**Background**
A hospital operator disinfects wards, waiting rooms and corridors every day. It runs its machines itself and pays for their repairs. It needs a self-driving UV and plasma disinfection robot: ultraviolet light for empty rooms, filtered and plasma-treated air for occupied ones, and disinfectant mist for floors. Planned volume is 200 a year.

**Goals**
- Carry at least 100 W of UV-C lamps, and put them out when a person comes near from any side.
- Clean at least 500 m³ of air an hour with people present.
- Mist a lane at least 450 mm wide at 20 ml/m² or more, and cover at least 300 m² on one fill.
- Drive at 1 m/s and stop within 0.5 m when the stop button is pressed.
- Work for 5 hours at a rated 360 W, then recharge without help.
- Give remote staff a view of the room from at least 1.7 m up.
- Let one technician change the air filters within 15 minutes with hand tools.

**Constraints**
- Existing doors leave a clear opening 800 mm wide and 2,000 mm high. Sills stand up to 5 mm high.
- The robot must turn on the spot within a circle of 900 mm.
- Mass is at most 140 kg.
- Staff push or pull it by hand when it is off, with up to 100 N. It must keep its footing.
- It works indoors on hard, level floors, among beds and trolleys whose legs it must detect.
- Its outside is wiped with disinfectant and exposed to its own ultraviolet light.
- Spilt disinfectant must not reach the electrics.
- High voltage must be dead before anyone can touch it.

## Design

**What the doors, sills and hands demand**

I design for 120 kg, or 1,177 N. The hand load is 100 N on a handle 1.01 m up, a moment of 101 N m. Stopping matters as much: the centre of mass should lie about 0.5 m up, an estimate to be confirmed on a scale.

**Turning in its own circle**

Two driven wheels on an axle through the middle steer the robot by their difference in speed. The farthest point is the rear bumper, 365 mm from the axis, so it sweeps 730 mm. An axle 200 mm further back would put the nose 505 mm from the centre, and its circle of more than 1,010 mm would miss the limit.

Each wheel is a 170 mm hub motor rated at 8 N m, with a 20 N m peak. Rated torque gives 2 × 8/0.085 = 188 N. That stops 120 kg from 1 m/s in 0.32 m. A geared motor and belt would add parts to wear. The hub motor has no brake and rolls freely when off, which suits pushing but rules out parking on a ramp.

**Keeping the wheels pressed and the casters down**

With eight rigid wheels, a dip under a driven one would cost its grip. So each drive slides on two 12 mm shafts, 10 mm up and down. Two springs per wheel are compressed from 110 to 86 mm at just over 5.5 N/mm, which gives 266 N; with the drive's own weight each wheel presses with about 313 N. The casters keep about 550 N.

The wheel's middle lies 47 mm outboard of the shafts. With bearings 70 mm apart, that puts 313 × 47/70/2 = 105 N on each of four. Plain bushes at a friction of 0.2 would hold back 84 N, a third of the spring force, so I use ball bushings.

With the centre of mass taken over the axle, braking at rated torque tips the robot with 188 × 0.5 = 94 N m. With only the front pair of casters, touching 143 mm ahead of the axle, 550 N would resist 79 N m and the tail would lift. A fifth caster in the nose touches at 240 mm and raises that to 132 N m.

When the robot is pulled backward by hand, the casters swivel, and the rear pair alone would leave only about 105 N m against 101. A sixth caster in the tail then touches 230 mm behind the axle, for 550 × 0.23 = 127 N m. The bumper's plate is notched round it, the bumper's cheeks stand far enough apart for it to swivel, and the tank's drain passes beside it.

**Lamps beside the tower**

Four 30 W T8 tubes give 120 W; three would give 90 W. Standing them on top would take 1,390 + 966 = 2,356 mm, too high for the doors. They stand upright on the flanks instead, two a side, in front of bright aluminium reflectors. Each tube stands 26 mm clear of its reflector, so the front pair also shines ahead.

Stainless wire guards keep trolleys off the glass. Contacts of four presence sensors lie in series in the coil circuit of two lamp relays, which are themselves in series.

**Finding enough air**

Air rises through a prefilter, plasma cell, carbon filter and fan, and leaves in front and behind. The fan gives 600 m³/h at 360 Pa. The 90 slots low in the front open only 91 cm². At 18 m/s they would take 0.6 × (18.4/0.62)² = 530 Pa, more than the fan has.

I therefore add 22 slots, 193 cm², in the roof of the lidar's gap. With the 226 cm² window above that roof, the inlets then take about 77 Pa and the 158 cm² of outlets about 174 Pa. Some 110 Pa remains for filters and cell.

The 8 kV contact sits in an insulating disc with 42 mm of surface to earthed metal. Opening the duct's lid drops the fan and plasma relays.

**A gap for the lidar**

A scanner on the tower would miss bed legs. Mine looks out through a 46 mm gap above the drum, which no post may interrupt. The tower's front uprights therefore overhang their nearest posts by 68 mm.

With about 60 kg of tower (estimated) and 100 N on the handle, a front upright carries 147 + 113 N. Across its 9 mm bolt hole the 56 × 5 mm sill sees 260 × 68/196 = 90 MPa. Mild steel S235 yields at 235 MPa, which leaves a factor of 2.6 for the hole's notch and for jolts.

**Liquid above electronics**

The 8.5 litre polyethylene tank opens only at its top, and the pump stands above it and draws through a lance. A stainless tray under both drains through a tube to below the floor plate.

The pump gives three nozzles 0.2 l/min. Each 110° fan wets about 160 mm. A pitch of 170 mm would leave 11 mm between the fans, which only drifting mist would close. At 150 mm they overlap, and the lane is 2 × 150 + 160 = 460 mm wide. At 0.33 m/s, 3.3 ml/s on 0.152 m²/s gives 22 ml/m². A float switch stops the pump with about a litre left, so a fill covers about 340 m². The power tray's feet have holes round the outer nozzles' screws, and its front screws sit behind them.

**Sheet, tube and very few moulds**

At 200 a year, moulded shells would need large tools for few parts. Skins are 1.2 mm steel, laser-cut, folded or rolled, and powder coated; the top, rear panel and corner facets, which hold other parts, are 2 mm. The tower's skins screw to a welded frame of 25 × 2 mm square tube or to each other, so a dented one is replaced alone. A self-supporting sheet tower would lose its stiffness wherever a door or service opening is cut.

Sheet too thin to tap gets clinch nuts; tube gets rivet nuts. Wheel carriers, saddles and bridges are milled from aluminium. Hexagon-bar posts can be held with a spanner.

Only two parts need moulds. The screen pod is ABS with 3 mm walls and 1° of draft, painted against ultraviolet light. The tank is rotationally moulded, with a groove to stiffen each broad face.

**Power, cables and bought units**

Five hours at 360 W take 1,800 Wh, or 88 % of a 25.6 V, 80 Ah pack. At 16 kg it lies low between the wheels. Rear contacts charge it at a station, and a diode with a fuse keeps them dead otherwise.

From the base, power cables climb the left rear corner and signals the right, through grommets outside the air duct. Motor leads have bows for the suspension's travel. Motors, casters, sensors, computers, camera and fan are catalogue units.

The camera stands on an aluminium mast, 90 × 25 mm, above people's shoulders.

**Building and opening it**

Drives, casters and bumper go on the floor plate; then battery, power tray and deck. Neck, tower frame, air unit, mast and controls follow, then rear panel, tank, the other skins, head and drum. Tubes and guards go on last.

For filters, six screws free the front panel, which lifts 4 mm out of its slots; its leads are long enough to stand it aside. Four more free the duct's lid, and filters and cell slide out. The tank's cover swings 95° and lifts off. The battery slides out at the nose, after both drum halves, the lidar bracket and the front stop are removed and the plugs at its back are pulled.

**Check against the brief**

Three changes that this text calls for are still missing from the model below, the floor sensors, the safety-rated scanner and larger casters; all must be in it before release.

- UV-C lamps: met, 4 × 30 = 120 W against 100 W.
- Lamps out near people: four sensors fitted; coverage on all sides to be tested.
- Air: 500 m³/h to be tested; filter resistance decides. The ozone that passes the carbon filter must be measured before people share the room.
- Mist: at 0.33 m/s, lane 460 mm, 22 ml/m² and 340 m² by calculation; width and evenness to be tested.
- Speed: met, 1 m/s takes 112 rpm, and the motor's 200 W at 8 N m allow 239 rpm.
- Stopping: 0.32 m plus reaction time; to be tested.
- Five hours at 360 W: met on a new pack, with 12 % spare. Once aged below 88 % of its capacity, the pack misses this and must be replaced. Docking has no sensor of its own and relies on the map; to be tested.
- View: met, camera centre 1,915 mm up against 1,700 mm.
- Filter change: ten screws; time to be tested.
- Doors: met, 620 mm wide in 800 mm and 1,960 mm high in 2,000 mm, with 40 mm overhead, or 35 mm on a sill.
- Sills: going forward, the tail caster touches 274 mm behind the axle, so the nose caster can carry 550 × 274/514 = 293 N, and 5 mm takes about 220 N. In reverse the tail caster needs about 228 N. Both are above rated force and barely below the 235 N that the torque limit leaves. The front pair is worse: as it climbs it lifts the nose caster, carries 550 × 274/417 = 361 N and takes 271 N; in reverse the rear pair likewise takes 247 N. From a standstill the need is therefore missed. Wheels of 75 mm would take about 208 N; such casters must be fitted, and the floor plate, which lies only 70 mm up, raised or cut out to clear them. Then to be tested.
- Turning circle: met, 730 mm against 900 mm.
- Mass: 120 kg is a design figure; to be weighed with a full tank.
- Hand force: forward, 101 against 132 N m; pulled backward, 101 against 127 N m. To be tested.
- Bed legs, cleaning and ultraviolet exposure: to be tested.
- Spills: tray and drain fitted; to be tested.
- High voltage: the lid switch cuts it; discharge time to be tested.

Known weak spots: no sensor sees a stair edge, so the map must keep the robot away. That need is missed: floor sensors at nose and tail must cut the drive as the stop button does, and look ahead farther than the stopping distance; their kind, height and tilt have to be worked out. Only the rear has a contact edge. Protection in front is missed too: a safety-rated scanner must replace the lidar and stop the robot short of a person; whether it fits the 46 mm gap has to be worked out. Peak motor torque would tip the robot with 235 N m and lift casters. The driver therefore limits each wheel to 10 N m: 2 × 10/0.085 = 235 N, which tips with only 118 N m. In reverse even the tail caster resists just 127 N m, so hard starts and stops are to be tested both ways, and the limit must come down if the centre of mass proves to lie above 127/235 = 0.54 m. A battery change is slow; the operator has still to say how long it may take. The two moulds are not costed, and must be before they are ordered.

design.py (build123d, millimetres) builds the pieces and their assembly, and ends with product, the parts list, where each made piece names the folder of its shop programs. Its other words: bodies: what moves as one, the first standing still; joins: how the copies of a body hold; joints: a tree, each at 0 in the pose drawn; stops: copies that meet at the end of a range; rolls: how it runs on the floor; springs: their two ends; cables: drawn only; order: each copy with the way it comes from, and how far; show: about six seconds of the product at work; along: threaded on before the wire is fixed; yearly: how many are made in a year; spec: the ratings, loads, sizes and flows of such a product; drives: what moves each axis. Part 1 of 5:

FILE: design.py
"""Self-driving UV and plasma disinfection robot.

The nose points to -y and the robot's left is +x. Skins are laid out about the robot's upright axis,
with heights from the floor; plates, tubes and small parts each have an origin of their own.
"""
import math
from functools import cache

from build123d import *


WIDTH, LENGTH, TOWER_TOP, HEIGHT = 620, 670, 1390, 1960
SKIN, PANEL, DUCT_T, LUG_T, HEAVY = 1.2, 2, 1, 4, 6  # gauges: covers, panels that carry others, air duct, lugs, brackets
RELIEF = 2.5  # beside a flange that ends inside its sheet
CLEAR = {3: 3.4, 4: 4.5, 5: 5.5, 6: 6.6, 8: 9}  # clearance holes
COVER_HOLE, SEAM = 5, 0.5  # for M4 where a cover meets a weldment; the gap under an edge that carries nothing
CLINCH_HOLE, RIVET_NUT_D, RIVET_NUT_L, RIVET_HOLE = {3: 4.2, 4: 5.4}, 6, 10, 3.1  # clinch nuts, M4 rivet nuts and 3 mm rivets
SIDES = (1, -1)  # left, right

# Drum and chassis
DRUM_R, DRUM_BOTTOM, DECK_TOP = 300, 66, 254
PLATE_R, DRUM_HALF = DRUM_R - SKIN - 0.3, 89.9  # half the angle that a drum half spans
FLOOR_Z, FLOOR_T, DECK_T = 70, 5, 4
FLOOR_TOP, DECK_Z = FLOOR_Z + FLOOR_T, DECK_TOP - DECK_T
POST_FLATS, POST_TAP = 14, 18  # hexagon bar, which a spanner holds
POSTS = [(s * x, y) for x, y in ((145, -215), (190, 115), (75, 262)) for s in SIDES]  # the battery passes between the first two
LUG_W, LUG_H, LUG_HOLE = 14, 24, 16
DRUM_LUG_ANGLES = (-96, -84, 84, 96)  # from the nose, on both sides of the two seams
SONAR_ANGLES, SONAR_Z = (-78, -30, 30, 78, 148, 212), 198
SONAR_D, SONAR_PITCH, SONAR_SCREW_ANGLE, SONAR_RECESS = 15, 21, 5, (41, 20)
LIDAR_Y, LIDAR_Z, LIDAR_W, LIDAR_D, LIDAR_TOP = -232, 206, 60, 56, 294
LIDAR_HOLES, LIDAR_FEET = 44, 54

# Wheels and suspension
WHEEL_D, WHEEL_W, WHEEL_X = 170, 44, 232
AXLE_Z, AXLE_D, AXLE_FLATS = WHEEL_D / 2, 16, 12
GUIDE_X, GUIDE_Y, GUIDE_D, GUIDE_TAP = 185, 50, 12, 22
BUSH_D, BUSH_L, BUSH_PLAY, BUSH_SEAT = 21, 30, 0.04, 21.03  # linear ball bushing LM12UU, two on each guide
CARRIER_L, CARRIER_W, CARRIER_H, CLAMP_TAP = 130, 35, 100, 20
SADDLE_L, SADDLE_H, SADDLE_GAP, CLAMP_PITCH = 60, 24, 0.4, 38
TRAVEL, BUFFER_T, BUFFER_D, BUFFER_BORE = 10, 6, 28, GUIDE_D - 0.4
CARRIER_Z = AXLE_Z + AXLE_FLATS / 2
CARRIER_TOP = CARRIER_Z + CARRIER_H
BRIDGE_W, BRIDGE_Z, BRIDGE_BORE = 28, CARRIER_TOP + TRAVEL + BUFFER_T, (11, 7)  # with counterbores for M6 cap screws
BRIDGE_H, SEAT_D, SEAT_DEPTH = DECK_Z - BRIDGE_Z, GUIDE_D + 0.1, 20  # guides and springs reach so far into it
GUIDE_L = BRIDGE_Z + SEAT_DEPTH - FLOOR_TOP
SPRING_D, SPRING_WIRE, SPRING_COILS, SPRING_FREE = 22, 2.8, 16, 110  # 5.5 N/mm, 133 N as fitted: nearly half the weight stays on the casters
SPRING_Y, SPRING_POCKET_D, SPRING_POCKET = 18, 23.5, 50
SPRING_Z = CARRIER_TOP - SPRING_POCKET
SPRING_L = BRIDGE_Z + SEAT_DEPTH - SPRING_Z
CASTERS = [(194, -165), (-194, -165), (140, 212), (-140, 212), (0, -262), (0, 252)]  # at the plate's rim; the last two guard nose and tail against tipping
CASTER_D, CASTER_W, CASTER_TRAIL, CASTER_PLATE, CASTER_HOLES, CASTER_T = 50, 24, 22, 64, 48, 3

# Battery and power tray
BATTERY_W, BATTERY_L, BATTERY_H, BATTERY_Y = 260, 250, 160, -32
SLIDE_X, SLIDE_W, SLIDE_T = 115, 20, 1  # strips that the battery slides on
BATTERY_Z = FLOOR_TOP + SLIDE_T
GUARD_LEG_W, GUARD_SCREW_X, GUARD_SCREW_Y, BATTERY_PLAY = 130, 144, 50, 1
BATTERY_PAD, BATTERY_PAD_FITTED = (100, 40, 3), 2
STOP_L, STOP_H, STOP_FOOT, STOP_T, STOP_SCREWS = 160, 25, 23, 3, [(s * 60, 15) for s in SIDES]
TRAY_W, TRAY_L, TRAY_H, TRAY_Y, TRAY_SCREW_X, TRAY_SCREW_Y = 280, 106, 22, 170, 153, (-14, 36)

# Charging contacts
CHARGE_W, CHARGE_Z, CHARGE_Y, CHARGE_T, CHARGE_SCREWS = 190, 151, 314, 5, 164
CONTACTS = [(s * 38, z) for z in (115, 165) for s in SIDES]
CONTACT_D, CONTACT_H, CONTACT_STUD, CONTACT_NUT_H = 14, 3, 15, 3
LINK_W, LINK_T, TAB_W, TAB_L = 12, 0.8, 6.3, 9  # with a 6.3 x 0.8 tab for a push-on receptacle (DIN 46244)
CHARGE_LEAD_Z, CHARGE_LEAD_D = (CONTACTS[0][1] + CONTACTS[-1][1]) / 2, 24

# Neck
NECK_X, NECK_TOP, NECK_T = 218, 372, 3
NECK_IN = NECK_X - SKIN
NECK_Y = math.sqrt((DRUM_R - SKIN) ** 2 - NECK_IN ** 2)
NECK_ANGLE = math.degrees(math.atan2(NECK_IN, NECK_Y))
NECK_REAR_HALF = NECK_ANGLE - 0.2
GAP_TOP, GAP_BACK, LINER_SCREW_ANGLES = 300, -110, (-30, 0, 30)
NECK_SCREW_ANGLES = (142, 218)  # the rear wall comes off for the hoses and the navigation computer
NECK_POSTS = [(s * 163, y) for y in (-92, -5, 85) for s in SIDES]
INTAKE_Y, INTAKE_WINDOW, BAFFLE_Y = -173, (210, 108), -115  # the larger part of the air comes in through the roof of the lidar's gap
INTAKE_SLOTS, INTAKE_PITCH, INTAKE_SLOT = 22, 16, (90, 10)
POWER_BUTTON = (-4, 308)  # y, z on the left flat; the socket for a hand charger lies opposite
CABLE_WAYS, WAY_D = [(s * 192, 154) for s in SIDES], 28  # power rises on the left, signals on the right
DECK_WINDOW_Y, DIODE_AT = 90, (66, 185)

# Tower frame of square tube
TUBE, TUBE_WALL, TUBE_R = 25, 2, 3
FRAME_X, FRAME_FRONT, FRAME_REAR, FRAME_TOP = 209, -160, 118, 1305
SILL_W, SILL_T, SILL_END = 56, 5, 13
SHELF_Z, STRAP_Z, MAST_RAIL_Y, RAIL_SCREW_X = 1028, 650, 45, 165
CABLE_GUIDES, WAY_RIM = [(1, 985), (-1, 985), (-1, 725)], 3  # side and height; the hinge lugs are the other two
UPRIGHT_X, FRAME_Z = FRAME_X - TUBE / 2, NECK_TOP + SILL_T
CROSS_RAIL_L, SIDE_RAIL_L = 2 * (FRAME_X - TUBE), FRAME_REAR - FRAME_FRONT - TUBE

# Tower skins
FRONT, REAR, FRONT_X = -236, 200, 174
FACET_Y, FACET_END, FACET_SCREW_Y = -198, -174, -184
BROW_ANGLE, SHOULDER, SHOULDER_FRONT, STEP = 46, 1350, -156, (-40, 0)
BROW_L = (SHOULDER_FRONT - FRONT) / math.cos(math.radians(BROW_ANGLE))
KINK = SHOULDER - BROW_L * math.sin(math.radians(BROW_ANGLE))
WAIST_X, WAIST_Z = 146, (515, 572, 762, 824)
FRONT_SCREWS = [(s * 140, z) for z in (545, 830, 1036) for s in SIDES]
EDGE_SCREWS, FACET_LAP = [(s * 168, z) for z in (862, 1240) for s in SIDES], 11  # they hold the panel beside the outlet and the pod
FRONT_TAB_X, FRONT_TAB_W, FRONT_LIFT = 140, 20, 4  # the panel's foot stands in two slots, and lifts out of them
SERVICE_Z, WAIST_PLATE_X = (500, 850), (WAIST_X - 14, FRONT_X + 3)  # between these heights the front opens wider than the duct's lid
INLET_Z, INLET_GRID, INLET_PITCH, INLET_SLOT, INLET_SLANT = 440, (9, 10), (36, 11), (26, 4), 20
OUTLET_Z, OUTLET_GRID, OUTLET_PITCH, OUTLET_SLOT = 899, (8, 7), (39, 12), (33, 5.5)
SPEAKER_Z, SPEAKER_RING, SPEAKER_STUDS = 788, 41, 76
STEREO_Z, STEREO_WINDOW, STEREO_STUDS = 595, (97, 14), 136
TOP_SCREW_Y, TOP_FLANGE = (40, 150), 22
TOP_LIP, TOP_LEG_X = 12, 170
STOP_BUTTON, ANTENNAS = (-120, 60), [(-156, 60), (-180, 60)]

# Screen pod, measured up the brow from its lower edge
POD_W, POD_TIP, POD_BOTTOM, POD_WALL, POD_ROOM = 290, -96, 1145, 3, 252
POD_DRAFT = 1  # degrees
BEZEL, DISPLAY, ACTIVE = (254, 164), (236, 146), (217, 136)
DISPLAY_T, VESA, GASKET_T, GASKET_FITTED = 16, 75, 3, 2
POD_SCREWS = [(s * 134, z) for z in (1163, 1250) for s in SIDES]
MICROPHONE_V, MICROPHONE_PITCH, FACE_CAMERA_V, FACE_CAMERA_PITCH = -88, 37, 98, 72
SENSOR_BOX_W, SENSOR_BOX_Y, SENSOR_Z, SENSOR_SCREW_X = 116, -292, 1167, 47
SENSOR_EYES = [(-26, 15), (-6, 15), (29, 20)]  # x, diameter

# Rear bumper; the robot's length runs from the pod's tip to it
BUMPER_R = round(LENGTH + FRONT + POD_TIP * math.cos(math.radians(BROW_ANGLE)) - POD_WALL * math.sin(math.radians(BROW_ANGLE)))
BUMPER_Z, BUMPER_W, BUMPER_H, BUMPER_WALL, BUMPER_CORNER, BUMPER_STRIP, CAP_T = 24, 50, 20, 2, 3, 8, 3
BUMPER_MID = BUMPER_R - BUMPER_STRIP - BUMPER_W / 2
BUMPER_ANGLE = round(math.degrees(math.asin(WIDTH / 2 / BUMPER_R)), 1)
BUMPER_PLATE_Y, BUMPER_PLATE_W, CHEEK_X = (204, 284), 124, 55  # the tail caster swivels between the cheeks
BUMPER_SCREWS = [(s * 42, y) for y in (224, 274) for s in SIDES]
RIM_W, RIM_T, RIM_ANGLES, RIB_ANGLE = 6, 3, (12, 21, 28, BUMPER_ANGLE - 1), 0.8  # the raised rim and its ribs, in degrees from the tail
STRIP_SCREW_ANGLE, STRIP_BACK, STRIP_LEAD_AT = 55, 1.5, (-70, 236)  # the strip is a safety edge, with a lead

# Lamps: T8 tubes with G13 pins (IEC 60081)
TUBE_D, TUBE_L, G13_PITCH, G13_PIN, G13_PIN_L = 26, 894.6, 12.7, 2.4, 7
LAMP_X, LAMP_Y, LAMP_Z, LAMP_PITCH, LAMP_BAY = 250, -33, 857, 250, 966
REFLECTOR_W, REFLECTOR_T, REFLECTOR_LIP = 326, 1, 8
BRACKET_L, BRACKET_W, BRACKET_FOOT, BRACKET_LIP, BRACKET_STUDS, LEAD_Z, LEAD_D = 320, 58, 48, 12, 160, 23, 11
BRACKET_X = FRAME_X + SKIN + REFLECTOR_T
HOLDER_D, HOLDER_H, PEG_D, PEG_X = 30, (LAMP_BAY - TUBE_L) / 2 - PANEL - 0.6, 4, -9
HOOP_D, WIRE_D, HOOP_X, HOOP_R, HOOP_Z, GUARD_FOOT_T, GUARD_FOOT_W, GUARD_REACH = 6, 5, 280, 12, 21, 4, 16, 17
HOOP_W = FRAME_REAR - FACET_SCREW_Y  # the middle hoops are screwed to the facet and to the rear upright
HOOP_DEPTH, GUARD_H = HOOP_X - BRACKET_X - PANEL, LAMP_BAY - 2 * HOOP_Z
SET_DOWN, WIRE_END = 0.045, 5  # of a welded crossing; wire beyond the last hoop
END_SCREW_Z, GUARD_SCREW_Z = ([LAMP_Z - s * z for s in SIDES] for z in (380, GUARD_H / 6 - GUARD_REACH))
SIDE_SCREW_Z = sorted(END_SCREW_Z + GUARD_SCREW_Z)

# Rear: door, outlet, handle and tank cover
REAR_FLANGE, REAR_SCREW_Y = 24, 186
DOOR_W, DOOR_Z, DOOR_H, DOOR_DEPTH, DOOR_GAP, DOOR_FLOAT, DOOR_OPEN = 370, 1034, 336, 24, 2, 1, 95
DOOR_PIVOT, LOCK_AT = (172, 187), (-146, 1202)
PIVOT_D, PIVOT_PLAY, PIVOT_L, PIVOT_COLLAR = 8, 0.3, 8, 11
STAY_R, STAY_W, STAY_T, STAY_HOOK, STAY_STUDS, STRIKE_PITCH = 100, 20, 3, 13, 50, 220
SILL_SCREWS = [(s * 100, 166) for s in SIDES]
HANDLE_Z, HANDLE_PITCH = 1008, 220
REAR_OUTLET_W, REAR_OUTLET_Z, REAR_GRILLE_Z, REAR_GRID, REAR_PITCH, REAR_SLOT = 366, (832, 977), 931, (8, 5), (36, 10.5), (31, 5)
REAR_OUTLET_SCREWS = [(s * x, z) for x, z in ((109, 971), (135, 867)) for s in SIDES]
BAY_X, BAY_TOP = 178, 822
COVER_X, COVER_BACK_X, COVER_Y, COVER_Z = 204, 166, (204, 218, 252), (374, 762, 834)
COVER_PIVOT, COVER_HINGE_Z, COVER_OPEN, GUSSET_T = (196, 215), (440, 730), 95, 3
COVER_STOP_Z = COVER_HINGE_Z[1] + DOOR_GAP + GUSSET_T + 3.5  # a long screw lies 1.5 over the upper gusset until the cover is opened
STOP_PIN_R, STOP_PIN_ANGLE, COVER_PAD = 24, 145, (10, 6, 40)  # the pin stands so far from the pivot, and so many degrees from +x
POCKET_X, POCKET_Y, POCKET_Z, LATCH_Z, LATCH_SCREWS, LATCH_STROKE = 88, 208, 782, 808, (100, 21), 9
LEVEL_WINDOW_Z, LEVEL_WINDOW = 425, (62, 9)
KEEPER_X, KEEPER_Z, KEEPER_T, LATCH_PLAY = 22, 830, 5, 0.5

# Air unit
DUCT_X, DUCT_FRONT, DUCT_REAR, DUCT_TOP, DUCT_FLANGE = 150, -190, 103, 845, 20
DUCT_SCREW_Y, DUCT_FOOT_X, DUCT_TOP_X, SEAM_RIVET_Z = (-110, 10), 122, 139, (400, 573, 754, 825)
LID_Z, LID_SCREW_Z, LID_LIP = 506, (540, 815), 15
RAIL_H, RAIL_W, RAIL_L, RAIL_RIVETS, RAIL_PLAY = 30, 14, 250, 220, 1
FILTER_Z, FILTER_H, CELL_H, CARBON_H, AIR_W, AIR_D = 512, 45, 150, 25, 296, 290
CELL_Z = FILTER_Z + FILTER_H + RAIL_PLAY + RAIL_H
CARBON_Z = CELL_Z + CELL_H + RAIL_PLAY + RAIL_H
RAIL_Z = (FILTER_Z - RAIL_H, CELL_Z - RAIL_H, CARBON_Z - RAIL_H, CARBON_Z + CARBON_H + RAIL_PLAY)
AIR_Y = (DUCT_FRONT + DUCT_REAR - DUCT_T) / 2
CELL_PITCH, CELL_PLATES = 24, 11
INSULATORS = [(y, z) for y in (95, -95) for z in (CELL_H - 15, 15)]
CELL_WALL, TERMINAL_Y, TERMINAL_D, TERMINAL_PAD = 4, 50, 96, 12  # 42 of creepage from the live pad to earth; IEC 60664-1 asks 40 for 8 kV
EARTH_SPRING_Y, LEAF_RIVETS = -60, [(s * 3, 25) for s in SIDES]
KEY_AT = (60, 15)  # a peg in the duct's back lets the cell go home one way only
SEAL_W, SEAL_T, SEAL_FITTED = 10, 10, 7  # a foam frame at each mouth of the outlet chamber, whose edges sink into it
CHAMBER_X, CHAMBER_TOP, CHAMBER_FRONT, CHAMBER_REAR = 158, 962, FRONT + SKIN + SEAL_FITTED, REAR - PANEL - SEAL_FITTED
FAN_Y, FAN_D, FAN_EYE, FAN_HOLES, FAN_GLAND, RING_HOLES = -45, 220, 150, 58, 8, 210
ROOF_SCREW_Y = (-115, 65)
HV_AT, INTERLOCK_AT = (-105, 758), (-160, 690)  # y, z on the duct's left and right wall
RETURN_AT, FEED_STUDS, FEED_BOOT_D, FEED_ENTRY = (HV_AT[0] - 25, 640), 116, 18, 18

# Tank, pump and floor nozzles
TANK_W, TANK_D, TANK_H, TANK_R, TANK_WALL, FILLER_D, FILLER_H, FILLER_HOLE = 290, 108, 310, 12, 3, 60, 24, 45  # 8.5 litres
DRIP_X, DRIP_REAR, DRIP_T, DRIP_RIM, DRIP_BACK_H, DRIP_STUDS = 152, 248, 1, 15, 40, 200
DRAIN_AT, DRAIN_D, DRAIN_WALL, DRAIN_END = (90, 236), 10, 1, 55
TANK_Y, TANK_Z, TANK_OUTLET_X, TANK_OUTLET_D = FRAME_REAR + TUBE / 2 + TANK_D / 2, NECK_TOP + DRIP_T, -112, 26
LANCE_L, LANCE_HEAD = TANK_H - TANK_WALL - 4, 20
LINER_T, LINER_FITTED = 10, 7  # foam in the strap takes up the scatter of the moulding
HOSE_D, HOSE_BORE, HOSE_BEND, HOSE_GRIP, HOSE_WAY_D = 6, 4, 18, 12, 9  # in push-in fittings
PUMP_AT, PORT_H, PORT_PITCH, PORT_L = (-25, 770), 36, 20, 8  # x, z on the duct's back: above the tank, so that nothing runs out by its weight
NOZZLE_Y, NOZZLE_Z, NOZZLE_PITCH, NOZZLE_L, NOZZLE_REACH, NOZZLE_TILT = DUCT_REAR + PORT_H, 52, 150, 40, 18, 45
HOSE_X, HOSE_FOOT_X = -170, -232

# Control compartment
SHELF_TOP = SHELF_Z + PANEL
GEAR_Y, GEAR_W, GEAR_H, GEAR_FOOT, GEAR_SCREW_X = 30, 360, 220, 30, (-150, 0, 150)
BOARD_L, BOARD_W, BOARD_T, BOARD_R, BOARD_AT, STANDOFF = 130, 90, 1.6, 3, (-100, 1195), 10
BOARD_HOLES = [(x, s * 40) for x in (-60, 0, 60) for s in SIDES]
BOARD_PLUGS = {**{name: (x, -37) for name, x in (("supply", -49), ("fan relay", -37), ("plasma relay", -25), ("pump", -12), ("lamp relay", 13),
                                                 ("second lamp relay", 30), ("contactor", 46))},
               **{name: (x, 37) for name, x in (("computer", -49), ("head sensor", -37), ("mast sensor 1", -24.5), ("mast sensor 2", -12),
                                                ("front sensor", 11), ("stop", 27), ("lid", 45))},
               **{name: (56, y) for name, y in (("battery", 25), ("sonars", 14), ("edge", -6), ("tank", -17))}}
EAR, EAR_T, SOCKET_H = 8, 2, 6  # boxed units: fixing hole beyond the case, thickness of its ear, height of a socket
UNIT_SIZES = {"Motor driver": (130, 90, 32), "Contactor": (46, 46, 52), "Main fuse": (56, 26, 20), "Charge diode": (50, 30, 20),
              "Navigation computer": (150, 110, 44),
              "Converter 12 V": (70, 56, 28), "Converter 5 V": (70, 56, 28), "Pump": (56, 110, 58), "Main computer": (130, 96, 32),
              "Fuse block": (100, 56, 22), "Relay": (30, 28, 36), "Ballast": (116, 38, 28), "Plasma supply": (110, 70, 30)}

# Mast, head and camera
MAST_W, MAST_D, MAST_WALL, MAST_R, MAST_Y, MAST_TOP = 90, 25, 2, 3, 85, 1770
MAST_FOOT_T, MAST_BOLT_X, BOSS_D, BOSS_TAP, BOSS_CHAMFER = 6, 60, 12, 17, 1.5
MAST_RAIL_HOLES = [CROSS_RAIL_L / 2 + s * x for x in (MAST_BOLT_X, RAIL_SCREW_X) for s in SIDES]  # for the bosses, and for a driver to reach the shelf
HEAD_TOP, HEAD_H, HEAD_NOSE_Y, HEAD_BEND, HEAD_WINDOW = 1845, 28, -105, 28, (72, 25)
MAST_FRONT, MAST_BACK, HEAD_NECK, HEAD_TIP = MAST_Y - MAST_D / 2, MAST_Y + MAST_D / 2, MAST_TOP - HEAD_TOP, HEAD_NOSE_Y - MAST_W / 2
SPIGOT_L, SPIGOT_PLAY, HEAD_SCREW_X, HEAD_SCREW_Z = 30, 0.6, 32, MAST_TOP - 16
HEAD_TIE_Y, HEAD_TIE_SCREW_X = (-30, 50), 34
MAST_SENSOR, MAST_SENSOR_Z, REAR_WINDOW = (76, 31, 6), MAST_TOP + 10 + HEAD_WINDOW[1] / 2, (60, 22)  # a second sensor looks aft
PIR_Y, PIR_HOLES = -88, 44
BALL_D, CAMERA_Y, CAMERA_BASE_D, CAMERA_HOLES, CAMERA_LEAD, CAMERA_PAN, SLOT_W = 90, -70, 76, 50, 24, 10, 32
BALL_Z = HEIGHT - BALL_D / 2

UP, DOWN, FORE, AFT, LEFT, RIGHT = (0, 0, 1), (0, 0, -1), (0, -1, 0), (0, 1, 0), (1, 0, 0), (-1, 0, 0)
FOOT = (Align.CENTER, Align.CENTER, Align.MIN)
HANG = (Align.CENTER, Align.CENTER, Align.MAX)
CUT = Mode.SUBTRACT
BROW = Plane((0, FRONT, KINK), x_dir=(1, 0, 0)).rotated((BROW_ANGLE, 0, 0))


# Planes, places and features that many pieces use

def level(z):
    """A sketch plane in x and y; it extrudes upward."""
    return Plane.XY.offset(z)


def across(y):
    """A sketch plane in x and z; it extrudes toward the nose."""
    return Plane.XZ.offset(-y)


def along(x):
    """A sketch plane in y and z; it extrudes to the left."""
    return Plane.YZ.offset(x)


def seats(points, normal):
    """Places whose z axis is the normal: a screw's head lies there, and its hole runs the other way."""
    return [Plane(point, z_dir=normal).location for point in points]


def on_drum(angle, z, radius=DRUM_R):
    """A place on the drum, so many degrees from the nose, with z outward and y upward."""
    return Rot(0, 0, angle) * Pos(0, -radius, z) * Rot(90, 0, 0)


def corners(w, h):
    return [(i * w / 2, j * h / 2) for i in SIDES for j in SIDES]


def mirrored(half):
    """The whole outline from its half on the +x side."""
    return [*half, *[(-x, y) for x, y in reversed(half)]]


def brow_z(y):
    return KINK + (y - FRONT) * math.tan(math.radians(BROW_ANGLE))


def block(x, y, z, mode=Mode.ADD):
    """A box between two values on each axis."""
    with Locations((sum(x) / 2, sum(y) / 2, sum(z) / 2)):
        Box(*(abs(b - a) for a, b in (x, y, z)), mode=mode)


def rod(places, d, length, mode=Mode.ADD):
    """A cylinder that stands on each place."""
    with Locations(*places):
        Cylinder(d / 2, length, align=FOOT, mode=mode)


def drill(places, d, depth=12):
    """A hole under each seat."""
    rod([at * Pos(0, 0, -depth) for at in places], d, depth + 0.5, CUT)


def pierce(points, d):
    """Holes at x, y through a plate that lies on z = 0."""
    rod([(x, y, -1) for x, y in points], d, 26, CUT)


def lathe(profile, mode=Mode.ADD, at=Location()):
    """A body of revolution about z, from its outline in radius and z."""
    revolve(at * Plane.XZ.location * Face(Wire.make_polygon(profile)), Axis(at), mode=mode)


def fold(plane, points, t, length, r=None):
    """Folded sheet: the points run along one face, the metal lies to their left, and each corner is a bend of inside radius r."""
    r, points = r or t, [Vector(*p) for p in points]
    ways = [(b - a).normalized() for a, b in zip(points, points[1:])]
    lefts = [Vector(-way.Y, way.X) for way in ways]
    edges = [Edge.make_line(p, p + n * t) for p, n in ((points[0], lefts[0]), (points[-1], lefts[-1]))]
    for depth in (0, t):
        last = points[0] + lefts[0] * depth
        for corner, way, onward, n0, n1 in zip(points[1:], ways, ways[1:], lefts, lefts[1:]):
            radius = r + t if way.cross(onward).Z > 0 else -r
            centre = corner - way * abs(radius) * math.tan(math.radians(way.get_angle(onward)) / 2) + n0 * radius
            arc = [centre - n * (radius - depth) for n in (n0, (n0 + n1).normalized(), n1)]
            edges += [Edge.make_line(last, arc[0]), Edge.make_three_point_arc(*arc)]
            last = arc[2]
        edges.append(Edge.make_line(last, points[-1] + lefts[-1] * depth))
    extrude(plane * Face(Wire.combine(edges)[0]), length, dir=plane.z_dir)


def sector(inner, outer, middle, half_angle, z, height, mode=Mode.ADD):
    """Part of a ring about z, centred so many degrees from the nose."""
    start = Rot(0, 0, middle - half_angle - 90) * Plane.XZ.location
    revolve(start * Face(Wire.make_polygon([(inner, z), (outer, z), (outer, z + height), (inner, z + height)])), Axis.Z, 2 * half_angle, mode=mode)


def box_tube(w, h, wall, r, length):
    """Rectangular tube along z from 0."""
    with BuildSketch() as outline:
        RectangleRounded(w, h, r)
        RectangleRounded(w - 2 * wall, h - 2 * wall, r - wall, mode=CUT)
    extrude(outline.sketch, length)


def grille(plane, z, grid, pitch, slot, slant=0):
    with BuildSketch(plane) as slots:
        with Locations((0, z)), GridLocations(*pitch, *grid):
            SlotOverall(*slot, rotation=slant)
    extrude(slots.sketch, 3, both=True, mode=CUT)


def ears(name, at):
    """The two screw seats of a boxed unit."""
    return [at * Pos(s * (UNIT_SIZES[name][0] / 2 + EAR), 0, EAR_T) for s in SIDES]


# Where the copies stand

TURNED = {1: Rot(0, 0, 0), -1: Rot(0, 0, 180)}  # from the left side to the right
FLIPPED = Rot(180, 0, 0)
GUIDES = [(s * GUIDE_X, k * GUIDE_Y) for s in SIDES for k in SIDES]
SPRINGS = [(s * GUIDE_X, k * SPRING_Y) for s in SIDES for k in SIDES]
MAST_BOLTS = [(s * MAST_BOLT_X, y) for y in (MAST_RAIL_Y, FRAME_REAR) for s in SIDES]
LAMP_SIDES = [Pos(0, LAMP_Y, LAMP_Z) * TURNED[s] for s in SIDES]
LAMP_ENDS = [side * end * Pos(BRACKET_X, 0, -LAMP_BAY / 2) for side in LAMP_SIDES for end in (Location(), FLIPPED)]
FACING_REAR = Rot(0, 0, 180) * Rot(90, 0, 0)
CAMERA = Pos(0, CAMERA_Y, BALL_Z) * Rot(0, 0, CAMERA_PAN)
DOOR_TOP = DOOR_Z + DOOR_H
LINTEL = DOOR_TOP + DOOR_GAP + DOOR_FLOAT
STOP_PIN = Vector(STOP_PIN_R, 0).rotate(Axis.Z, STOP_PIN_ANGLE)
LUG_R, NECK_LUG_Z = DRUM_R - SKIN - 0.05, (DECK_TOP + LUG_HOLE, NECK_TOP - NECK_T - LUG_HOLE)
TRAY_TOP = FLOOR_TOP + TRAY_H


def on_gear_plate(x, z):
    return Pos(x, GEAR_Y, z) * FACING_REAR


def on_front(x, z, depth=0):
    """A place on the front panel, with z pointing into the tower."""
    return Pos(x, FRONT + depth, z) * FACING_REAR


def on_bumper(side):
    """An end of the bumper's tube, with z out of it."""
    return on_drum(180 - side * BUMPER_ANGLE, BUMPER_Z + BUMPER_H / 2, BUMPER_MID) * Rot(0, -side * 90, 0)


def on_duct(side, y, z, depth=0):
    return Pos(side * (DUCT_X - depth), y, z) * Rot(0, side * 90, 0)


def on_duct_back(x, z):
    return Pos(x, DUCT_REAR, z) * FACING_REAR


def on_cell(side, y, z):
    """A place on a side of the plasma cell, from the middle of its underside."""
    return on_duct(side, AIR_Y + y, CELL_Z + z, DUCT_X - AIR_W / 2)


PLACES = {
    "Floor plate": [Pos(0, 0, FLOOR_Z)],
    "Deck": [Pos(0, 0, DECK_Z)],
    "Cover lug": [*[on_drum(a, FLOOR_TOP + LUG_HOLE, LUG_R) for a in DRUM_LUG_ANGLES],
                  *[on_drum(a, DECK_Z - LUG_HOLE, LUG_R) * Rot(0, 0, 180) for a in DRUM_LUG_ANGLES],
                  *[on_drum(a, GAP_TOP + SKIN + LUG_HOLE, LUG_R) for a in LINER_SCREW_ANGLES],
                  *[on_drum(a, z, LUG_R) * Rot(0, 0, turn) for z, turn in zip(NECK_LUG_Z, (0, 180)) for a in NECK_SCREW_ANGLES]],
    "Post": [Pos(x, y, FLOOR_TOP) for x, y in POSTS],
    "Neck post": [Pos(x, y, DECK_TOP) for x, y in NECK_POSTS],
    "Guide": [Pos(x, y, FLOOR_TOP) for x, y in GUIDES],
    "Guide bush": [Pos(x, y, z) for x, y in GUIDES for z in (CARRIER_Z, CARRIER_TOP - BUSH_L)],
    "Guide bridge": [Pos(s * GUIDE_X, 0, BRIDGE_Z) for s in SIDES],
    "Buffer": [Pos(x, y, z) for z in (FLOOR_TOP, BRIDGE_Z - BUFFER_T) for x, y in GUIDES],
    "Spring": [Pos(x, y, SPRING_Z) for x, y in SPRINGS],
    "Carrier": [Pos(s * GUIDE_X, 0, CARRIER_Z) for s in SIDES],
    "Saddle": [Pos(s * GUIDE_X, 0, CARRIER_Z - SADDLE_GAP - SADDLE_H) for s in SIDES],
    **dict.fromkeys(("Hub stator", "Hub rotor", "Tyre"), [TURNED[s] * Pos(WHEEL_X, 0, AXLE_Z) * Rot(0, 90, 0) for s in SIDES]),
    **dict.fromkeys(("Caster plate", "Caster fork"), [Pos(x, y, FLOOR_Z) for x, y in CASTERS]),
    "Caster wheel": [Pos(x, y + CASTER_TRAIL, CASTER_D / 2) * Rot(0, 90, 0) for x, y in CASTERS],
    "Battery": [Pos(0, BATTERY_Y, BATTERY_Z)],
    "Battery guard": [Pos(0, BATTERY_Y, FLOOR_TOP)],
    "Battery slide": [Pos(s * SLIDE_X, BATTERY_Y, FLOOR_TOP) for s in SIDES],
    "Battery pad": [Pos(0, BATTERY_Y, BATTERY_Z + BATTERY_H + BATTERY_PAD_FITTED)],
    "Battery stop": [Pos(0, BATTERY_Y, FLOOR_TOP) * TURNED[s] * Pos(0, (BATTERY_L + BATTERY_PLAY) / 2, 0) for s in SIDES],
    "Power tray": [Pos(0, TRAY_Y, FLOOR_TOP)],
    "Motor driver": [Pos(-50, TRAY_Y, TRAY_TOP)],
    "Contactor": [Pos(64, TRAY_Y, TRAY_TOP) * Rot(0, 0, 90)],
    "Main fuse": [Pos(112, TRAY_Y, TRAY_TOP) * Rot(0, 0, 90)],
    "Charge diode": [Pos(*DIODE_AT, DECK_Z) * FLIPPED],
    "Navigation computer": [Pos(0, -25, DECK_TOP)],
    "Pump": [on_duct_back(*PUMP_AT) * Rot(0, 0, 90)],
    "Floor nozzle": [Pos(k * NOZZLE_PITCH, NOZZLE_Y, NOZZLE_Z) for k in (-1, 0, 1)],
    "Nozzle link": [Pos(k * NOZZLE_PITCH / 2, NOZZLE_Y, NOZZLE_Z) * Rot(0, 90, 0) for k in (-1, 1)],
    "Nozzle plug": seats([(NOZZLE_PITCH + NOZZLE_L / 2, NOZZLE_Y, NOZZLE_Z)], LEFT),
    **dict.fromkeys(("Lidar", "Lidar bracket"), [Pos(0, LIDAR_Y, LIDAR_Z)]),
    "Sonar": [on_drum(a, SONAR_Z) for a in SONAR_ANGLES],
    **dict.fromkeys(("Bumper tube", "Bumper strip"), [Pos(0, 0, BUMPER_Z + BUMPER_H / 2)]),
    "Bumper cap": [on_bumper(s) for s in SIDES],
    "Bumper rim": [Pos(0, 0, BUMPER_Z + BUMPER_H), Pos(0, 0, BUMPER_Z + BUMPER_H + RIM_T) * Rot(0, 180, 0)],
    "Bumper cheek": [Pos(s * CHEEK_X - HEAVY / 2, 0, 0) for s in SIDES],
    "Bumper plate": [Pos(0, 0, FLOOR_Z - FLOOR_T)],
    "Charge plate": [Pos(0, CHARGE_Y, CHARGE_Z) * FACING_REAR],
    "Charge contact": seats([(x, CHARGE_Y + CHARGE_T, z) for x, z in CONTACTS], AFT),
    "Contact link": [Pos(0, CHARGE_Y - CONTACT_NUT_H, CHARGE_LEAD_Z) * Rot(0, a, 0) * Pos(CONTACTS[0][0], 0, 0) * Rot(90, 0, 0) for a in (0, 180)],
    "Drum grommet": [on_drum(180, CHARGE_LEAD_Z, DRUM_R - SKIN)],
    "Hose grommet": [Pos(*at, top - FLOOR_T) for at, top in (((HOSE_FOOT_X, NOZZLE_Y), FLOOR_TOP), (STRIP_LEAD_AT, FLOOR_TOP), ((HOSE_X, NOZZLE_Y), DECK_TOP),
                                                             ((HOSE_X, NOZZLE_Y), NECK_TOP))],
    "Neck top": [Pos(0, 0, NECK_TOP - NECK_T)],
    "Neck left": [Pos(NECK_IN, 0, 0)],
    "Neck right": [Pos(-NECK_X, 0, 0)],
    "Neck baffle": [Pos(0, BAFFLE_Y, NECK_TOP - NECK_T)],
    "Power button": seats([(NECK_X, *POWER_BUTTON)], (1, 0, 0)),
    "Power button nut": seats([(NECK_IN, *POWER_BUTTON)], (-1, 0, 0)),
    "Charge socket": seats([(-NECK_X, *POWER_BUTTON)], RIGHT),
    "Charge socket nut": seats([(-NECK_IN, *POWER_BUTTON)], LEFT),
    "Deck grommet": [Pos(x, y, DECK_Z) for x, y in CABLE_WAYS],
    "Neck grommet": [Pos(x, y, NECK_TOP - NECK_T) for x, y in CABLE_WAYS],
    "Sill": [Pos(FRAME_X, 0, NECK_TOP), Pos(-FRAME_X, 0, FRAME_Z) * Rot(0, 180, 0)],
    "Upright": [Pos(s * UPRIGHT_X, y, FRAME_Z) * TURNED[s] for s in SIDES for y in (FRAME_FRONT, FRAME_REAR)],
    "Side rail": [Pos(s * UPRIGHT_X, FRAME_REAR - TUBE / 2, FRAME_TOP - TUBE / 2) * Rot(90, 0, 0) for s in SIDES],
    "Cross rail": [*[Pos(CROSS_RAIL_L / 2, y, SHELF_Z - TUBE / 2) * Rot(0, -90, 0) for y in (FRAME_FRONT, FRAME_REAR)],
                   Pos(CROSS_RAIL_L / 2, FRAME_REAR, STRAP_Z) * Rot(0, -90, 0) * Rot(0, 0, 90)],
    "Mast rail": [Pos(CROSS_RAIL_L / 2, y, FRAME_TOP - TUBE / 2) * Rot(0, -90, 0) for y in (MAST_RAIL_Y, FRAME_REAR)],
    "Mast boss": [Pos(x, y, FRAME_TOP - TUBE) for x, y in MAST_BOLTS],
    "Cable guide": [Pos(*CABLE_WAYS[SIDES.index(s)], z) for s, z in CABLE_GUIDES],
    "Guide grommet": [*[Pos(*CABLE_WAYS[SIDES.index(s)], z) for s, z in CABLE_GUIDES], *[Pos(*CABLE_WAYS[0], z - HEAVY) for z in COVER_HINGE_Z]],
    "Air seal": [Pos(0, y, (DUCT_TOP + CHAMBER_TOP + SKIN) / 2) * Rot(90, 0, 0) for y in (FRONT + SKIN + SEAL_T, REAR - PANEL)],
    "Duct rail": [Pos(s * (DUCT_X - DUCT_T), AIR_Y, z) * TURNED[s] for z in RAIL_Z for s in SIDES],
    "Filter": [Pos(0, AIR_Y, FILTER_Z)],
    **dict.fromkeys(("Plasma cell", "Plasma electrode"), [Pos(0, AIR_Y, CELL_Z)]),
    "Cell post": [on_cell(s, y, z) for s in SIDES for y, z in INSULATORS],
    "Cell terminal": [on_cell(1, TERMINAL_Y, CELL_H / 2)],
    "Earth spring": [on_cell(s, EARTH_SPRING_Y, CELL_H / 2) for s in SIDES],
    "Carbon filter": [Pos(0, AIR_Y, CARBON_Z)],
    "Plasma supply": [on_duct(1, *HV_AT)],
    "Feed-through": [on_duct(1, AIR_Y + TERMINAL_Y, CELL_Z + CELL_H / 2)],
    "Return lug": [on_duct(1, *RETURN_AT) * Rot(0, 0, 90)],
    "Lid switch": [on_duct(-1, *INTERLOCK_AT)],
    "Inlet ring": [Pos(0, FAN_Y, DUCT_TOP + DUCT_T)],
    **dict.fromkeys(("Fan motor", "Fan impeller"), [Pos(0, FAN_Y, CHAMBER_TOP)]),
    "Shelf": [Pos(0, 0, SHELF_Z)],
    "Ballast": [Pos(x, -76, SHELF_TOP) * Rot(0, 0, 90) for x in (120, 45, -45, -120)],
    "Main computer": [on_gear_plate(80, 1185)],
    "Fuse block": [on_gear_plate(114, 1072)],
    "Relay": [on_gear_plate(*at) * Rot(0, 0, 90) for at in ((-36, 1085), (-2, 1085), (32, 1085), (-17.5, 1185))],  # lamps, plasma, fan, lamps again
    "Converter 12 V": [on_gear_plate(-88, 1088) * Rot(0, 0, 90)],
    "Converter 5 V": [on_gear_plate(-148, 1088) * Rot(0, 0, 90)],
    "IO board": [on_gear_plate(*BOARD_AT) * Pos(0, 0, STANDOFF - PANEL)],
    "Drip tray": [Pos(0, 0, NECK_TOP)],
    "Drain tube": [Pos(*DRAIN_AT, DRAIN_END)],
    "Tank": [Pos(0, TANK_Y, TANK_Z)],
    "Tank cap": [Pos(0, TANK_Y, TANK_Z + TANK_H + FILLER_H)],
    "Tank outlet": [Pos(TANK_OUTLET_X, TANK_Y, TANK_Z + TANK_H - TANK_WALL)],
    "Suction lance": [Pos(TANK_OUTLET_X, TANK_Y, TANK_Z + TANK_H)],
    **dict.fromkeys(("Tank strap", "Strap liner"), [Pos(0, TANK_Y, STRAP_Z)]),
    "Side panel": [Pos(FRAME_X, 0, 0), Pos(-FRAME_X - SKIN, 0, 0)],
    "Waist plate": [Pos(0, FRONT + SKIN + PANEL / 2, 0) * TURNED[s] for s in SIDES],
    "Reflector": [Pos(0, LAMP_Y, LAMP_Z) * Rot(0, a, 0) * Pos(FRAME_X + SKIN, 0, 0) for a in (0, 180)],
    "Lamp bracket": LAMP_ENDS,
    "Lamp holder": [end * Pos(LAMP_X - BRACKET_X, k * LAMP_PITCH / 2, PANEL) for end in LAMP_ENDS for k in SIDES],
    "Lamp grommet": [end * Pos(PANEL, 0, LEAD_Z) * Rot(0, -90, 0) for end in LAMP_ENDS],
    "UV tube": [side * Pos(LAMP_X, k * LAMP_PITCH / 2, 0) for side in LAMP_SIDES for k in SIDES],
    "Guard foot": [end * Pos(x, k * HOOP_W / 2, z) * Rot(0, 90, 0) for x, z in ((PANEL, HOOP_Z), (0, HOOP_Z + GUARD_H / 3))
                   for end in LAMP_ENDS for k in SIDES],  # on the brackets, then on the reflectors
    "Guard hoop": [side * Pos(BRACKET_X + PANEL, 0, GUARD_H * (k / 3 - 0.5)) for side in LAMP_SIDES for k in range(4)],
    "Guard wire": [side * Pos(HOOP_X + (HOOP_D + WIRE_D) / 2 - SET_DOWN, 90 * (k - 1.5), 0) for side in LAMP_SIDES for k in range(4)],
    **dict.fromkeys(("Microphone array", "Face camera"), [BROW.location]),
    **dict.fromkeys(("Display", "Display panel", "Display gasket"), [BROW.location * Pos(0, 0, POD_WALL + GASKET_FITTED)]),
    "Display clamp": [BROW.location * Pos(0, 0, POD_WALL + GASKET_FITTED - DISPLAY_T - PANEL)],
    "Presence sensor": [Pos(0, SENSOR_BOX_Y + POD_WALL, SENSOR_Z) * Rot(90, 0, 0)],
    "Speaker": [on_front(0, SPEAKER_Z, SKIN)],
    "Stereo camera": [on_front(0, STEREO_Z, SKIN)],
    "Stop button": [Pos(*STOP_BUTTON, TOWER_TOP)],
    "Stop button nut": seats([(*STOP_BUTTON, TOWER_TOP - PANEL)], DOWN),
    "Antenna": [Pos(x, y, TOWER_TOP) for x, y in ANTENNAS],
    "Handle": [Pos(0, REAR, HANDLE_Z) * FACING_REAR],
    **dict.fromkeys(("Lock barrel", "Lock cam"), [Pos(LOCK_AT[0], REAR, LOCK_AT[1]) * FACING_REAR]),
    "Lock nut": seats([(LOCK_AT[0], REAR - SKIN, LOCK_AT[1])], FORE),
    "Lock keeper": [Pos(-DOOR_W / 2 - 2 * DOOR_GAP, REAR - PANEL, LOCK_AT[1]) * Rot(0, -90, 0)],
    "Pivot bush": [*seats([(*DOOR_PIVOT, DOOR_Z - DOOR_GAP)], UP), *seats([(*DOOR_PIVOT, LINTEL)], DOWN),
                   *[Pos(*COVER_PIVOT, z) * Pos(pin) for z in COVER_HINGE_Z for pin in (Vector(), STOP_PIN)]],
    "Door stay": [Pos(*DOOR_PIVOT, DOOR_TOP - SKIN - STAY_T) * Rot(0, 0, DOOR_OPEN)],
    "Door strike": [Pos(-DOOR_W / 2, REAR - DOOR_DEPTH, LOCK_AT[1] + s * STRIKE_PITCH / 2) for s in SIDES],
    "Cover pad": [Pos(4 - COVER_X, REAR + COVER_PAD[1] / 2, POCKET_Z)],
    "Hinge lug": [Pos(*COVER_PIVOT, z - HEAVY) for z in COVER_HINGE_Z],
    "Hinge gusset": [Pos(*COVER_PIVOT, z + DOOR_GAP) for z in COVER_HINGE_Z],
    **dict.fromkeys(("Latch case", "Latch slider"), [Pos(0, POCKET_Y - SKIN, LATCH_Z) * FACING_REAR]),
    "Latch keeper": [Pos(KEEPER_X, REAR - PANEL, KEEPER_Z) * Rot(90, 0, 0)],
    "Mast foot": [Pos(0, 0, FRAME_TOP)],
    "Mast": [Pos(0, MAST_Y, FRAME_TOP + MAST_FOOT_T)],
    **dict.fromkeys(("Head top", "Head skirt", "Head spigot", "Head plate"), [Pos(0, 0, HEAD_TOP)]),
    "Head tie": [Pos(0, y, HEAD_TOP - HEAD_H) for y in HEAD_TIE_Y],
    "Head sensor": [Pos(0, PIR_Y, HEAD_TOP - HEAD_H - PANEL)],
    "Mast sensor": [Pos(0, MAST_FRONT + PANEL, MAST_SENSOR_Z) * Rot(90, 0, 0), Pos(0, MAST_BACK - MAST_WALL - PANEL, MAST_SENSOR_Z) * FACING_REAR],
    **dict.fromkeys(("Camera base", "Pan stepper"), [Pos(0, CAMERA_Y, BALL_Z)]),
    **dict.fromkeys(("Camera ball", "Tilt stepper", "Camera eye"), [CAMERA]),
    **dict.fromkeys(("Drum front", "Drum rear", "Charge box", "Neck front", "Neck rear", "Gap liner", "Duct left", "Duct right", "Duct back", "Duct lid",
                     "Outlet chamber", "Fan roof", "Gear plate", "Left facet", "Right facet", "Front panel", "Top cover", "Rear panel",
                     "Door", "Rear outlet", "Tank cover", "Latch pocket", "Screen pod", "Suction hose", "Pressure hose"), [Location()]),
}


def unit_seats(*names):
    return [seat for name in names for at in PLACES[name] for seat in ears(name, at)]


def side_seats(points, depth=0):
    """Seats at y, z on both side panels, the left one first."""
    return [seat for s in SIDES for seat in seats([(s * (FRAME_X + SKIN + depth), y, z) for y, z in points], (s, 0, 0))]


UPRIGHT_HOLES = [(y, z) for y in (FRAME_FRONT, FRAME_REAR) for z in SIDE_SCREW_Z]
FACET_HOLES = [(FACET_SCREW_Y, z) for z in SIDE_SCREW_Z]
GUARD_SCREWS = [(y, z) for y in (FACET_SCREW_Y, FRAME_REAR) for z in GUARD_SCREW_Z]
REAR_SCREWS, COVER_STOPS = [(REAR_SCREW_Y, z) for z in (420, 1340)], [(REAR_SCREW_Y, COVER_STOP_Z)]
TOP_SCREWS = [(y, TOWER_TOP - 13) for y in TOP_SCREW_Y]
FRONT_STUDS = [*[(x, SPEAKER_Z + z) for x, z in corners(SPEAKER_STUDS, SPEAKER_STUDS)], *[(s * STEREO_STUDS / 2, STEREO_Z) for s in SIDES]]
DUCT_STUDS = [*ears("Plasma supply", PLACES["Plasma supply"][0]), PLACES["Return lug"][0] * Pos(0, 0, EAR_T),
              *[PLACES["Feed-through"][0] * Pos(0, s * FEED_STUDS / 2, EAR_T) for s in SIDES],
              *[PLACES["Lid switch"][0] * Pos(s * 22, 0, EAR_T) for s in SIDES], *unit_seats("Pump")]
DRIP_NUTS = [on_duct_back(s * DRIP_STUDS / 2, NECK_TOP + DRIP_BACK_H - 10) * Pos(0, 0, DRIP_T) for s in SIDES]
BRACKET_NUTS = [end * Pos(-REFLECTOR_T - SKIN, k * BRACKET_STUDS / 2, LEAD_Z) * Rot(0, -90, 0) for end in LAMP_ENDS for k in SIDES]
GUARD_NUTS = [at * Pos(-GUARD_REACH, 0, GUARD_FOOT_T) for at in PLACES["Guard foot"][:2 * len(LAMP_ENDS)]]
KEEPER_NUTS = seats([(KEEPER_X + k * 9, REAR - PANEL - KEEPER_T, KEEPER_Z) for k in SIDES], FORE)
STAY_NUTS = seats([(DOOR_PIVOT[0] - STAY_R + k * STAY_STUDS / 2, DOOR_PIVOT[1], DOOR_TOP - SKIN - STAY_T) for k in SIDES], DOWN)


def sunk(places, depth):
    return [at * Pos(0, 0, -depth) for at in places]


# Standard parts: designation and seats. Screws come with a patch of thread-locking compound; nuts are nylon-insert, locked in pairs or set with compound.
FASTENERS = {
    "Caster screw": ("ISO7380 M5x8", seats([(x + i, y + j, FLOOR_Z - CASTER_T) for x, y in CASTERS for i, j in corners(CASTER_HOLES, CASTER_HOLES)], DOWN)),
    "Post foot screw": ("ISO7380 M8x16", seats([(x, y, FLOOR_Z) for x, y in POSTS], DOWN)),
    "Post top screw": ("ISO7380 M8x16", seats([(x, y, DECK_TOP) for x, y in POSTS], UP)),
    "Guide foot screw": ("ISO4762 M6x16", seats([(x, y, FLOOR_Z) for x, y in GUIDES], DOWN)),
    "Guide top screw": ("ISO4762 M6x35", seats([(x, y, DECK_Z - BRIDGE_BORE[1]) for x, y in GUIDES], UP)),
    "Bridge screw": ("ISO4762 M6x16", seats([(x, y, DECK_TOP) for x, y in SPRINGS], UP)),
    "Clamp screw": ("ISO4762 M8x40", [at * Pos(0, k * CLAMP_PITCH / 2, 0) * FLIPPED for at in PLACES["Saddle"] for k in SIDES]),
    "Battery stop screw": ("ISO7380 M5x8", [at * Pos(x, y, STOP_T) for at in PLACES["Battery stop"] for x, y in STOP_SCREWS]),
    "Battery guard screw": ("ISO7380 M4x6", seats([(x, BATTERY_Y + y, FLOOR_TOP + SKIN) for x, y in corners(2 * GUARD_SCREW_X, 2 * GUARD_SCREW_Y)], UP)),
    "Tray screw": ("ISO7380 M4x6", seats([(s * TRAY_SCREW_X, TRAY_Y + y, FLOOR_TOP + PANEL) for s in SIDES for y in TRAY_SCREW_Y], UP)),
    "Tray unit screw": ("ISO7380 M4x6", unit_seats("Motor driver", "Contactor", "Main fuse")),
    "Deck unit screw": ("ISO7380 M4x6", unit_seats("Navigation computer", "Charge diode")),
    "Lidar screw": ("ISO7380 M3x8", seats([(x, LIDAR_Y + y, LIDAR_Z - PANEL) for x, y in corners(LIDAR_HOLES, LIDAR_HOLES)], DOWN)),
    "Lidar bracket screw": ("ISO7380 M4x6", seats([(x, LIDAR_Y + y, DECK_Z - PANEL) for x, y in corners(2 * LIDAR_FEET, 40)], DOWN)),
    "Neck post screw": ("ISO7380 M8x16", seats([(x, y, DECK_Z) for x, y in NECK_POSTS], DOWN)),
    "Frame screw": ("ISO4762 M8x20", seats([(x, y, FRAME_Z) for x, y in NECK_POSTS], UP)),
    "Liner screw": ("ISO7380 M4x6", [on_drum(a, GAP_TOP + SKIN + LUG_HOLE) for a in LINER_SCREW_ANGLES]),
    "Drum screw": ("ISO7380 M4x6", [on_drum(a, z) for a in DRUM_LUG_ANGLES for z in (FLOOR_TOP + LUG_HOLE, DECK_Z - LUG_HOLE)]),
    "Neck screw": ("ISO7380 M4x6", [on_drum(a, z) for z in NECK_LUG_Z for a in NECK_SCREW_ANGLES]),
    "Sonar screw": ("ISO7380 M3x8", [on_drum(a + k * SONAR_SCREW_ANGLE, SONAR_Z) for a in SONAR_ANGLES for k in SIDES]),
    "Bumper screw": ("ISO4762 M5x10", seats([(x, y, FLOOR_Z - FLOOR_T) for x, y in BUMPER_SCREWS], DOWN)),
    "Strip screw": ("ISO7380 M3x6", [on_drum(180 - s * STRIP_SCREW_ANGLE, BUMPER_Z + BUMPER_H / 2, BUMPER_R - BUMPER_STRIP + STRIP_BACK) for s in SIDES]),
    "Charge plate screw": ("ISO7380 M4x10", seats([(x, CHARGE_Y + CHARGE_T, CHARGE_Z + z) for x, z in corners(CHARGE_SCREWS, CHARGE_SCREWS)], AFT)),
    "Contact nut": ("ISO4035 M6", seats([(x, y, z) for y in (CHARGE_Y, CHARGE_Y - CONTACT_NUT_H - LINK_T) for x, z in CONTACTS], FORE)),
    "Nozzle screw": ("ISO7380 M4x12", [at * Pos(0, 0, FLOOR_TOP - NOZZLE_Z) for at in PLACES["Floor nozzle"]]),
    "Rail rivet": ("RIVET 3x2", [on_duct(s, AIR_Y + k * RAIL_RIVETS / 2, z + RAIL_H / 2) for z in RAIL_Z for s in SIDES for k in SIDES]),
    "Seam rivet": ("RIVET 3x2", [on_duct(s, DUCT_REAR - 11, z, -DUCT_T) for s in SIDES for z in SEAM_RIVET_Z]),
    "Duct stud": ("STUD M3x8", sunk(DUCT_STUDS, EAR_T + DUCT_T) + sunk(DRIP_NUTS, DRIP_T + DUCT_T)),
    "Duct nut": ("ISO10511 M3", DUCT_STUDS + DRIP_NUTS),

    "Key peg": ("STUD M4x16", seats([(KEY_AT[0], DUCT_REAR, CELL_Z + KEY_AT[1])], FORE)),
    "Duct foot screw": ("ISO7380 M4x6", seats([(s * DUCT_FOOT_X, y, NECK_TOP + DUCT_T) for s in SIDES for y in DUCT_SCREW_Y], UP)),
    "Lid screw": ("ISO7380 M4x6", seats([(s * (DUCT_X + 11), DUCT_FRONT - DUCT_T, z) for s in SIDES for z in LID_SCREW_Z], FORE)),
    "Chamber screw": ("ISO7380 M4x6", seats([(s * DUCT_TOP_X, y, DUCT_TOP + DUCT_T) for s in SIDES for y in DUCT_SCREW_Y], UP)),
    "Ring screw": ("ISO7380 M4x6", [Pos(0, FAN_Y, DUCT_TOP + 2 * DUCT_T) * at for at in PolarLocations(RING_HOLES / 2, 3, 90).local_locations]),
    "Roof screw": ("ISO7380 M4x6", [seat for s in SIDES for seat in seats([(s * (CHAMBER_X + SKIN), y, CHAMBER_TOP - 11) for y in ROOF_SCREW_Y], (s, 0, 0))]),
    "Fan screw": ("ISO7380 M4x8", [Pos(0, FAN_Y, CHAMBER_TOP + SKIN) * at for at in PolarLocations(FAN_HOLES / 2, 4, 45).local_locations]),
    "Shelf screw": ("ISO7380 M4x12", seats([(s * RAIL_SCREW_X, y, SHELF_TOP) for s in SIDES for y in (FRAME_FRONT, FRAME_REAR)], UP)),
    "Ballast screw": ("ISO7380 M4x6", unit_seats("Ballast")),
    "Gear plate screw": ("ISO7380 M4x6", seats([(x, GEAR_Y - 20, SHELF_TOP + PANEL) for x in GEAR_SCREW_X], UP)),
    "Gear unit screw": ("ISO7380 M4x6", unit_seats("Main computer", "Fuse block", "Relay", "Converter 12 V", "Converter 5 V")),
    "Standoff": (f"STANDOFF M3x{STANDOFF}", [on_gear_plate(*BOARD_AT) * Pos(x, y, -PANEL) for x, y in BOARD_HOLES]),
    "Board screw": ("ISO7380 M3x6", [PLACES["IO board"][0] * Pos(x, y, BOARD_T) for x, y in BOARD_HOLES]),
    "Strap screw": ("ISO7380 M4x12", seats([(s * RAIL_SCREW_X, FRAME_REAR + TUBE / 2 + SKIN, STRAP_Z) for s in SIDES], AFT)),
    "Bracket stud": ("STUD M4x12", sunk(BRACKET_NUTS, SKIN + REFLECTOR_T + PANEL)),
    "Bracket nut": ("ISO10511 M4", BRACKET_NUTS),
    "Holder screw": ("ISO7380 M4x10", [at * Pos(0, 0, -PANEL) * FLIPPED for at in PLACES["Lamp holder"]]),
    "Guard stud": ("STUD M4x10", sunk(GUARD_NUTS, GUARD_FOOT_T + PANEL)),
    "Guard nut": ("DIN1587 M4", GUARD_NUTS),
    "Guard screw": ("ISO7380 M4x16", side_seats(GUARD_SCREWS, REFLECTOR_T + GUARD_FOOT_T)),
    "Side screw": ("ISO7380 M4x12", side_seats([hole for hole in UPRIGHT_HOLES if hole not in GUARD_SCREWS], REFLECTOR_T)),
    "Facet screw": ("ISO7380 M4x8", side_seats([hole for hole in FACET_HOLES if hole not in GUARD_SCREWS], REFLECTOR_T)),
    "Facet nut": ("CLINCH M4", [at * FLIPPED for at in side_seats(FACET_HOLES, -SKIN - PANEL)]),
    "Rear screw": ("ISO7380 M4x6", side_seats(REAR_SCREWS)),
    "Cover stop screw": ("ISO7380 M4x25", side_seats(COVER_STOPS)),
    "Top screw": ("ISO7380 M4x6", side_seats(TOP_SCREWS)),
